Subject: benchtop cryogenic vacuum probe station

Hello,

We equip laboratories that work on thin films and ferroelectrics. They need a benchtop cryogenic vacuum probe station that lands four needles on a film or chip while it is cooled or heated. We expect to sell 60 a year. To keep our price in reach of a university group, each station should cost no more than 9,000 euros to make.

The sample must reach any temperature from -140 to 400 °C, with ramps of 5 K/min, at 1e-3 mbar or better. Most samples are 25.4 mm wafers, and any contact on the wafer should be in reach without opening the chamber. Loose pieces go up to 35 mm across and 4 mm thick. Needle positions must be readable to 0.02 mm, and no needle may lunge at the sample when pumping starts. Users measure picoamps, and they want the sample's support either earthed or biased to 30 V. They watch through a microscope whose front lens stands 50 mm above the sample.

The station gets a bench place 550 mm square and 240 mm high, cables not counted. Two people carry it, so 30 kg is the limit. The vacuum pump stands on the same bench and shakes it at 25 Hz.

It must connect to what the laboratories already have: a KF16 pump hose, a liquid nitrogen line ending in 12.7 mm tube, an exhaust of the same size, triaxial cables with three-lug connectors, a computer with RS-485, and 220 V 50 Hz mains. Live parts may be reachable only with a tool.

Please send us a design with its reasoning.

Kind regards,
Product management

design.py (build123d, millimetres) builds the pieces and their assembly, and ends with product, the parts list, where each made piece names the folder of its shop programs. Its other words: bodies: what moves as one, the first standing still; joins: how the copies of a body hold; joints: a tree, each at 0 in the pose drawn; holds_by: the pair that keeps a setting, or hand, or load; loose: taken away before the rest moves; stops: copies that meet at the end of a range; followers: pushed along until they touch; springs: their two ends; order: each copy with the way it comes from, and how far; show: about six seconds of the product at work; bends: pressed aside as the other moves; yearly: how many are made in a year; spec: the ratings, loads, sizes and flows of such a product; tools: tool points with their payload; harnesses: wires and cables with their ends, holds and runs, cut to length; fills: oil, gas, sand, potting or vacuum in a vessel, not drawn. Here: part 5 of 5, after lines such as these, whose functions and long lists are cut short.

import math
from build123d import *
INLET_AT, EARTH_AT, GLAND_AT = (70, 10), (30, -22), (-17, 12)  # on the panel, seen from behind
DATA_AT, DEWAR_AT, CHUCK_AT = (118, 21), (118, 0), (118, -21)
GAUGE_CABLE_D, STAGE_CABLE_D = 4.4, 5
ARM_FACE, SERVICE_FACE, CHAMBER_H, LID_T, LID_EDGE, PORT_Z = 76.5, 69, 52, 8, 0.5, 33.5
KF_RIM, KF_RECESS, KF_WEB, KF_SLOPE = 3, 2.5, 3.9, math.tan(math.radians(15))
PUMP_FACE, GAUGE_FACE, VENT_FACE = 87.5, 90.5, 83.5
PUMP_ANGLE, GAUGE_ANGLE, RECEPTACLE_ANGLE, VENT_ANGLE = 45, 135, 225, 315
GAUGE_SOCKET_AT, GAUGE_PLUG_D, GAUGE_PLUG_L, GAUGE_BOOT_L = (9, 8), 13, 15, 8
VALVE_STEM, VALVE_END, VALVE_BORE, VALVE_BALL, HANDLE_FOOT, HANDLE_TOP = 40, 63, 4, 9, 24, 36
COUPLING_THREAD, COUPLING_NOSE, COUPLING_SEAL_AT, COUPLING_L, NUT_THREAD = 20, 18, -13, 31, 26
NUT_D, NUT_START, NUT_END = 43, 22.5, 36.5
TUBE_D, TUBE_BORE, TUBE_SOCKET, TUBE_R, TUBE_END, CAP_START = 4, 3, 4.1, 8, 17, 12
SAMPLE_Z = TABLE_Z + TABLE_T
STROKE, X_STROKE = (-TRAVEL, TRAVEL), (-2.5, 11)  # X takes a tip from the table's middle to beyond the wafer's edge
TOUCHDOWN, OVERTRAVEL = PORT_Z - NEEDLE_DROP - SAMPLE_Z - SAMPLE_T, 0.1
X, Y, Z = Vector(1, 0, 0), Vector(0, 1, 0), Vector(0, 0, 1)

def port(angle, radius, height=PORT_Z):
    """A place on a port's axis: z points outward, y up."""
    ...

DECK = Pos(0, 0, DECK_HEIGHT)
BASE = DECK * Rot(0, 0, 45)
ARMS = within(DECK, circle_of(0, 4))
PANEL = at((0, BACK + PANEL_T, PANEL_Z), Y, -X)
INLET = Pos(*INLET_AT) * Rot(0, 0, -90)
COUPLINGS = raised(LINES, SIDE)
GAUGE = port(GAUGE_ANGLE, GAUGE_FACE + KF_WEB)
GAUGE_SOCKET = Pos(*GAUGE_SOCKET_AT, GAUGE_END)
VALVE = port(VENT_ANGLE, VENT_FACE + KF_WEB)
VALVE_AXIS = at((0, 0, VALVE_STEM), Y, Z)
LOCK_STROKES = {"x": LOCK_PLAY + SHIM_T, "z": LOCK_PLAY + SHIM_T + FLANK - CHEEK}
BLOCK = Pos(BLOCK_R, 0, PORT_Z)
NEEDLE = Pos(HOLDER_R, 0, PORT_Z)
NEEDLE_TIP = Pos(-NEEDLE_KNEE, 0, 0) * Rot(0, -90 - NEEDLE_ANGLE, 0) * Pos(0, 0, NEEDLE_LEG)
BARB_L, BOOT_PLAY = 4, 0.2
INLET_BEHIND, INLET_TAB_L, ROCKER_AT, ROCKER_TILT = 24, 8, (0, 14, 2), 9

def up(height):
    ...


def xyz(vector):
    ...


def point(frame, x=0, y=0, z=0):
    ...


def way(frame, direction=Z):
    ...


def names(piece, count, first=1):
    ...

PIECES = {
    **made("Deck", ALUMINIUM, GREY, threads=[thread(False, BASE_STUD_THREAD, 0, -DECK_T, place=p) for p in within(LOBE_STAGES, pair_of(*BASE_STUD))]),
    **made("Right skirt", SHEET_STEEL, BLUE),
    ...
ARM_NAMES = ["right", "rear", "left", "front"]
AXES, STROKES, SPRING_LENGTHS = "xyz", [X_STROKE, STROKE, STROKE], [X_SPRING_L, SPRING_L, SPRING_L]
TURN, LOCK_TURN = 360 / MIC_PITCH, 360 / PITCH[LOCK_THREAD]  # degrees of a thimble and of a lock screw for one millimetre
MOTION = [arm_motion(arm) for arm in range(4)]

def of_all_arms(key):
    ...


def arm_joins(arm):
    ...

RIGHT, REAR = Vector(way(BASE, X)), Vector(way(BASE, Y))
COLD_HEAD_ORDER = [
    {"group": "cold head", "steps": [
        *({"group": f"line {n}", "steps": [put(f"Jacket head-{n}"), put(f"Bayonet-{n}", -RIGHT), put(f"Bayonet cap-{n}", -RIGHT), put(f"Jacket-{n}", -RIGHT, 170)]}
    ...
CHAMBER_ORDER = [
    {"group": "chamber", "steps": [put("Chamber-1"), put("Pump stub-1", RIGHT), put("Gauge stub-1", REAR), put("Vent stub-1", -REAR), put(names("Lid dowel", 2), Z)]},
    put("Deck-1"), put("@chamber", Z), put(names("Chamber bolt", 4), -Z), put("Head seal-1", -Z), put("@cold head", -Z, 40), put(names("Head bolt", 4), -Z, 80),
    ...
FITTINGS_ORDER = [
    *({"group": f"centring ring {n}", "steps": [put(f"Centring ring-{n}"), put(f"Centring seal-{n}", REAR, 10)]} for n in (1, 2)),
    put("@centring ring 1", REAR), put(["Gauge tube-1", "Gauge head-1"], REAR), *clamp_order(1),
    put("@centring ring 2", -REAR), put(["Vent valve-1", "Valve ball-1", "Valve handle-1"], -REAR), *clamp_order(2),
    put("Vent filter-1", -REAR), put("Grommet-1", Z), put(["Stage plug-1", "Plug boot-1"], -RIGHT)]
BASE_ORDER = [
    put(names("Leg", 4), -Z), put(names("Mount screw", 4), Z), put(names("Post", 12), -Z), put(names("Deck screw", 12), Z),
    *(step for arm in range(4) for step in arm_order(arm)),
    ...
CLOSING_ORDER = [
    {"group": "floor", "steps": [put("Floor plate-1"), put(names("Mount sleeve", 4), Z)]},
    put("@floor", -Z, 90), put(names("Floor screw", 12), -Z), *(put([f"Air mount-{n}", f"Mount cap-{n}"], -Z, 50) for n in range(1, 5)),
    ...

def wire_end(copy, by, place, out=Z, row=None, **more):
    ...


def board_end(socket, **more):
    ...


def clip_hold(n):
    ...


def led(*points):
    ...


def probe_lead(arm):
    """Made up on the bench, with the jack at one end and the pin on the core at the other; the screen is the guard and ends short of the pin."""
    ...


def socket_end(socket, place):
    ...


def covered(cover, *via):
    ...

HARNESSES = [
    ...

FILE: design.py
    {"name": "Gauge cable", "after": "Board screw-4",
     "ends": {"gauge": wire_end("Gauge head-1", "M8 4", DECK * GAUGE * GAUGE_SOCKET * up(GAUGE_PLUG_L + BARB_L), drawn="Gauge plug-1", after="Gauge plug-1"),
              "board": board_end("gauge", fitted_in_place=True)},
     "holds": {"gland": {"by": "Cable gland-1", "at": point(BASE * PANEL, *GLAND_AT, 5), "along": xyz(-REAR)}},
     "runs": [["gauge", 149, *led((-8, 227, 36), (3, 258, 4)), "gland", 190, *led((-15, 135, -32), (-42, 95, -36)), "board"]],
     "cables": [{"kind": "4x0.14 black screened cable", "d": GAUGE_CABLE_D, "from": "gauge", "to": "board",
                 "cores": [[net, str(pin), str(pin), colour, 0.04] for pin, (net, colour) in enumerate(
                     (("GAUGE+", "brown"), ("PRESSURE", "white"), ("GND", "blue"), ("COMMON", "black")), 1)]}]},
    {"name": "Panel leads", "after": "Board screw-4",
     "ends": {"data": socket_end("Data socket-1", DATA_AT), "dewar": socket_end("Dewar socket-1", DEWAR_AT), "chuck": socket_end("Chuck jack-1", CHUCK_AT),
              "bus": board_end("data"), "valve": board_end("dewar"), "bias": board_end("chuck")},
     "holds": {"clip": clip_hold(4)},
     "runs": [covered("twisted", "data", 105, "clip"), covered("twisted", "dewar", 88, "clip"),
              covered("twisted", "clip", 135, *led((-95, 110, -58), (-60, 68, -52)), "bus"), covered("twisted", "clip", 125, *led((-92, 112, -58), (-60, 78, -52)), "valve"),
              ["chuck", 75, "clip"], ["clip", 75, "bias"]],
     "cables": [{"kind": "RG178 coax", "d": 1.8, "from": "chuck", "to": "bias", "cores": [["CHUCK", "1", "1", "white", 0.1], ["GUARD", "2", "2", "clear", 0.001]]}],
     "wires": [*([net, f"data.{pin}", f"bus.{pin}", f"AWG26 {colour}", 0.05] for pin, (net, colour) in enumerate((("A", "white"), ("B", "green"), ("GND", "black")), 1)),
               ["VALVE+", "dewar.1", "valve.1", "AWG24 red", 1], ["VALVE-", "dewar.2", "valve.2", "AWG24 blue", 1]]},
    *(probe_lead(arm) for arm in range(4))]


def thimbles(axis, *millimetres):
    return {f"{name} {axis} micrometer": mm * TURN for name, mm in zip(ARM_NAMES, millimetres)}


product = {
    "name": "Cryogenic vacuum probe station",
    "yearly": 60,
    "pieces": PIECES,
    "bodies": {"frame": ["Deck-1"],
               "lid": ["Lid-1", "Window seal-1", "Window-1", "Window cushion-1", "Window ring-1", *names("Ring screw", 6)],
               "vent handle": ["Valve ball-1", "Valve handle-1"],
               "rocker": ["Mains rocker-1"],
               **{body: members for motion in MOTION for body, members in motion["bodies"].items()}},
    "joins": [
        *([f"{stub} stub-1", "Chamber-1", "weld"] for stub in ("Pump", "Gauge", "Vent")),  # TIG, on the vacuum side
        *([f"Skirt lug-{n}", "Right skirt-1" if n < 3 else "Left skirt-1", "weld"] for n in range(1, 5)),  # spot welds
        *([sleeve, "Floor plate-1", "weld"] for sleeve in names("Mount sleeve", 4)),  # before the zinc
        *([f"Clinch nut-{n}", seat, "press"] for n, seat in enumerate(["Left skirt-1"] * 2 + ["Right skirt-1"] * 4 + ["Left skirt-1"] * 2, 1)),
        *([dowel, "Chamber-1", "press"] for dowel in names("Lid dowel", 2)),
        *([insert, "Service panel-1", "press"] for insert in names("Earth stud", 2) + names("Clip stud", 2) + names("Board spacer", 4)),
        ["Box dowel-1", "Transfer box-1", "press"],
        ["Table plug-1", "Receptacle-1", "press"],  # its sockets on the pins
        ["Sensor-1", "Sensor sleeve-1", "glue"], ["Sensor sleeve-1", "Sample table-1", "glue"], ["Sensor-2", "Heater block-1", "glue"],  # magnesia cement, to 1000 C
        ["Mains inlet-1", "Service panel-1", "snap"],
        ["Grommet-1", "Deck-1", "snap"],
        ["Valve handle-1", "Valve ball-1", "press"],  # on the flats of the stem
        ["Stage plug-1", "Receptacle-1", "snap"],
        ["KF lower jaw-1", "Gauge stub-1", "clamp"], ["KF lower jaw-1", "Gauge tube-1", "clamp"],
        ["KF lower jaw-2", "Vent stub-1", "clamp"], ["KF lower jaw-2", "Vent valve-1", "clamp"],
        ["Sample-1", "Sample table-1", "rests"],
        ["Lid seal-1", "Chamber-1", "rests"],  # lies in its open groove
        *([a, b, "braze"] for a, b in (  # in the vacuum furnace
            ("Transfer box-1", "Head flange-1"), ("Support tube-1", "Head flange-1"), ("Support tube-1", "Cooling cover-1"), ("Cooling cover-1", "Cooling block-1"),
            *(pair for n, tube in ((1, "Supply tube-1"), (2, "Return tube-1")) for pair in (
                (tube, "Cooling cover-1"), (tube, f"Bayonet cap-{n}"), (f"Bayonet cap-{n}", f"Bayonet-{n}"), (f"Bayonet-{n}", f"Jacket head-{n}"),
                (f"Jacket head-{n}", f"Jacket-{n}"), (f"Jacket-{n}", "Transfer box-1"))))),
        *(join for arm in range(4) for join in arm_joins(arm))],
    "joints": [
        {"name": "lid", "type": "slide", "on": "frame", "moves": "lid", "at": point(DECK, z=CHAMBER_H), "axis": [0, 0, 1], "range": [0, 70], "loose": True},
        {"name": "vent", "type": "hinge", "on": "frame", "moves": "vent handle", "at": point(DECK * VALVE * VALVE_AXIS), "axis": [0, 0, -1], "range": [0, 90],
         "holds_by": ["Vent valve-1", "Valve ball-1"]},
        {"name": "mains", "type": "hinge", "on": "frame", "moves": "rocker", "at": point(BASE * PANEL * INLET, *ROCKER_AT), "axis": way(BASE * PANEL * INLET, Y),
         "range": [0, 2 * ROCKER_TILT], "holds_by": ["Mains inlet-1", "Mains rocker-1"]},
        *of_all_arms("joints")],
    "stops": of_all_arms("stops"),
    "followers": of_all_arms("followers"),
    "springs": of_all_arms("springs"),
    "bends": [[needle, target] for needle in names("Needle", 4) for target in ("Sample-1", "Sample table-1")],
    # Every axis is worked by hand, so there are no drives.
    "tools": [{"on": "Sample table-1", "at": point(DECK, z=SAMPLE_Z), "payload_kg": 0.05},
              *({"on": f"Needle-{arm + 1}", "at": point(ARMS[arm] * NEEDLE * NEEDLE_TIP), "payload_kg": 0.01} for arm in range(4))],  # a needle only presses, with 0.1 N
    "harnesses": HARNESSES,
    "fills": [{"in": "Chamber-1", "of": "vacuum", "litres": 0.4}],  # 0.8 with cold head, bellows and arm blocks
    "order": COLD_HEAD_ORDER + CHAMBER_ORDER + BASE_ORDER + FITTINGS_ORDER + CLOSING_ORDER,
    "show": [{"move": thimbles("x", *[-X_STROKE[1]] * 4), "seconds": 1},
             {"move": {"lid": 60}, "seconds": 0.8},
             {"move": {"lid": 0}, "seconds": 0.8},
             {"move": {"vent": 90, "mains": 2 * ROCKER_TILT}, "seconds": 0.7},
             {"move": thimbles("x", -4, -2, -4, -2), "seconds": 1.2},
             {"move": thimbles("y", 3, 3, 3, 3), "seconds": 1.2},
             {"move": thimbles("z", *[-TOUCHDOWN - OVERTRAVEL] * 4), "seconds": 1.4},
             {"move": {f"{name} {axis} lock": -stroke * LOCK_TURN for name in ARM_NAMES for axis, stroke in LOCK_STROKES.items()}, "seconds": 0.4}],
    "spec": {
        "size": [None, None, 205],
        "grams": 27000,
        "mates": [*([f"{stub} stub-1", "KF16 flange", point(DECK * face), way(DECK * face)] for stub, face in (
                      ("Pump", port(PUMP_ANGLE, PUMP_FACE)), ("Gauge", port(GAUGE_ANGLE, GAUGE_FACE)), ("Vent", port(VENT_ANGLE, VENT_FACE)))),
                  *([f"Coupling body-{n}", "quick coupling 12.7", point(BASE * place, z=COUPLING_L), way(BASE * place)] for n, place in enumerate(COUPLINGS, 1))],
        "vacuum": ["Chamber-1", "Lid-1", "Window-1", "Head flange-1", "Transfer box-1", *names("Jacket", 2), *names("Bellows", 4), *names("Arm block", 4)],
        "wetted": [*names("Bayonet", 2), *names("Bayonet cap", 2), "Supply tube-1", "Return tube-1", "Cooling cover-1", "Cooling block-1",
                   *(copy for piece in ("Jacket head", "Coupling body", "Nose seal", "Line seal") for copy in names(piece, 2))],  # these meet only its still gas
        "meets": ["liquid nitrogen"],
        "mbar": 1e-4, "bake_c": 80, "range_c": [-160, 450], "volts": 220, "watts": 145,
        "hot": {heater: 560 for heater in names("Heater", 2)},  # the sheaths at full power, with the table at 450
        "flows": [{"of": "nitrogen", "bar": 0.5, "in": point(BASE * COUPLINGS[0], z=NUT_END - 1), "out": point(BASE * COUPLINGS[1], z=NUT_END - 1), "bore": TUBE_BORE},
                  {"of": "air", "bar": 1, "in": point(DECK * VALVE, z=VALVE_END - 1), "out": point(DECK * VALVE, z=KF_RECESS + 1),
                   "open": {"vent": 0}, "shut": {"vent": 90}, "bore": VALVE_BORE}],
        "loads": [{"on": "Window-1", "newtons": 290, "way": [0, 0, -1]},  # one bar inside each seal
                  {"on": "Lid-1", "newtons": 1250, "way": [0, 0, -1]},
                  *({"on": f"Arm block-{arm + 1}", "newtons": 45, "way": way(ARMS[arm], -X), "at": point(ARMS[arm] * BLOCK)} for arm in range(4))],
        "work": [{"drive": f"right {axis} micrometer", "by": "finger", "out": f"right {axis}", "travel": high - low, "newtons": force}
                 for axis, (low, high), force in zip(AXES, STROKES, (68, 7, 10))]},  # vacuum, bellows and weight; on X also the spring, which pushes with the vacuum
}
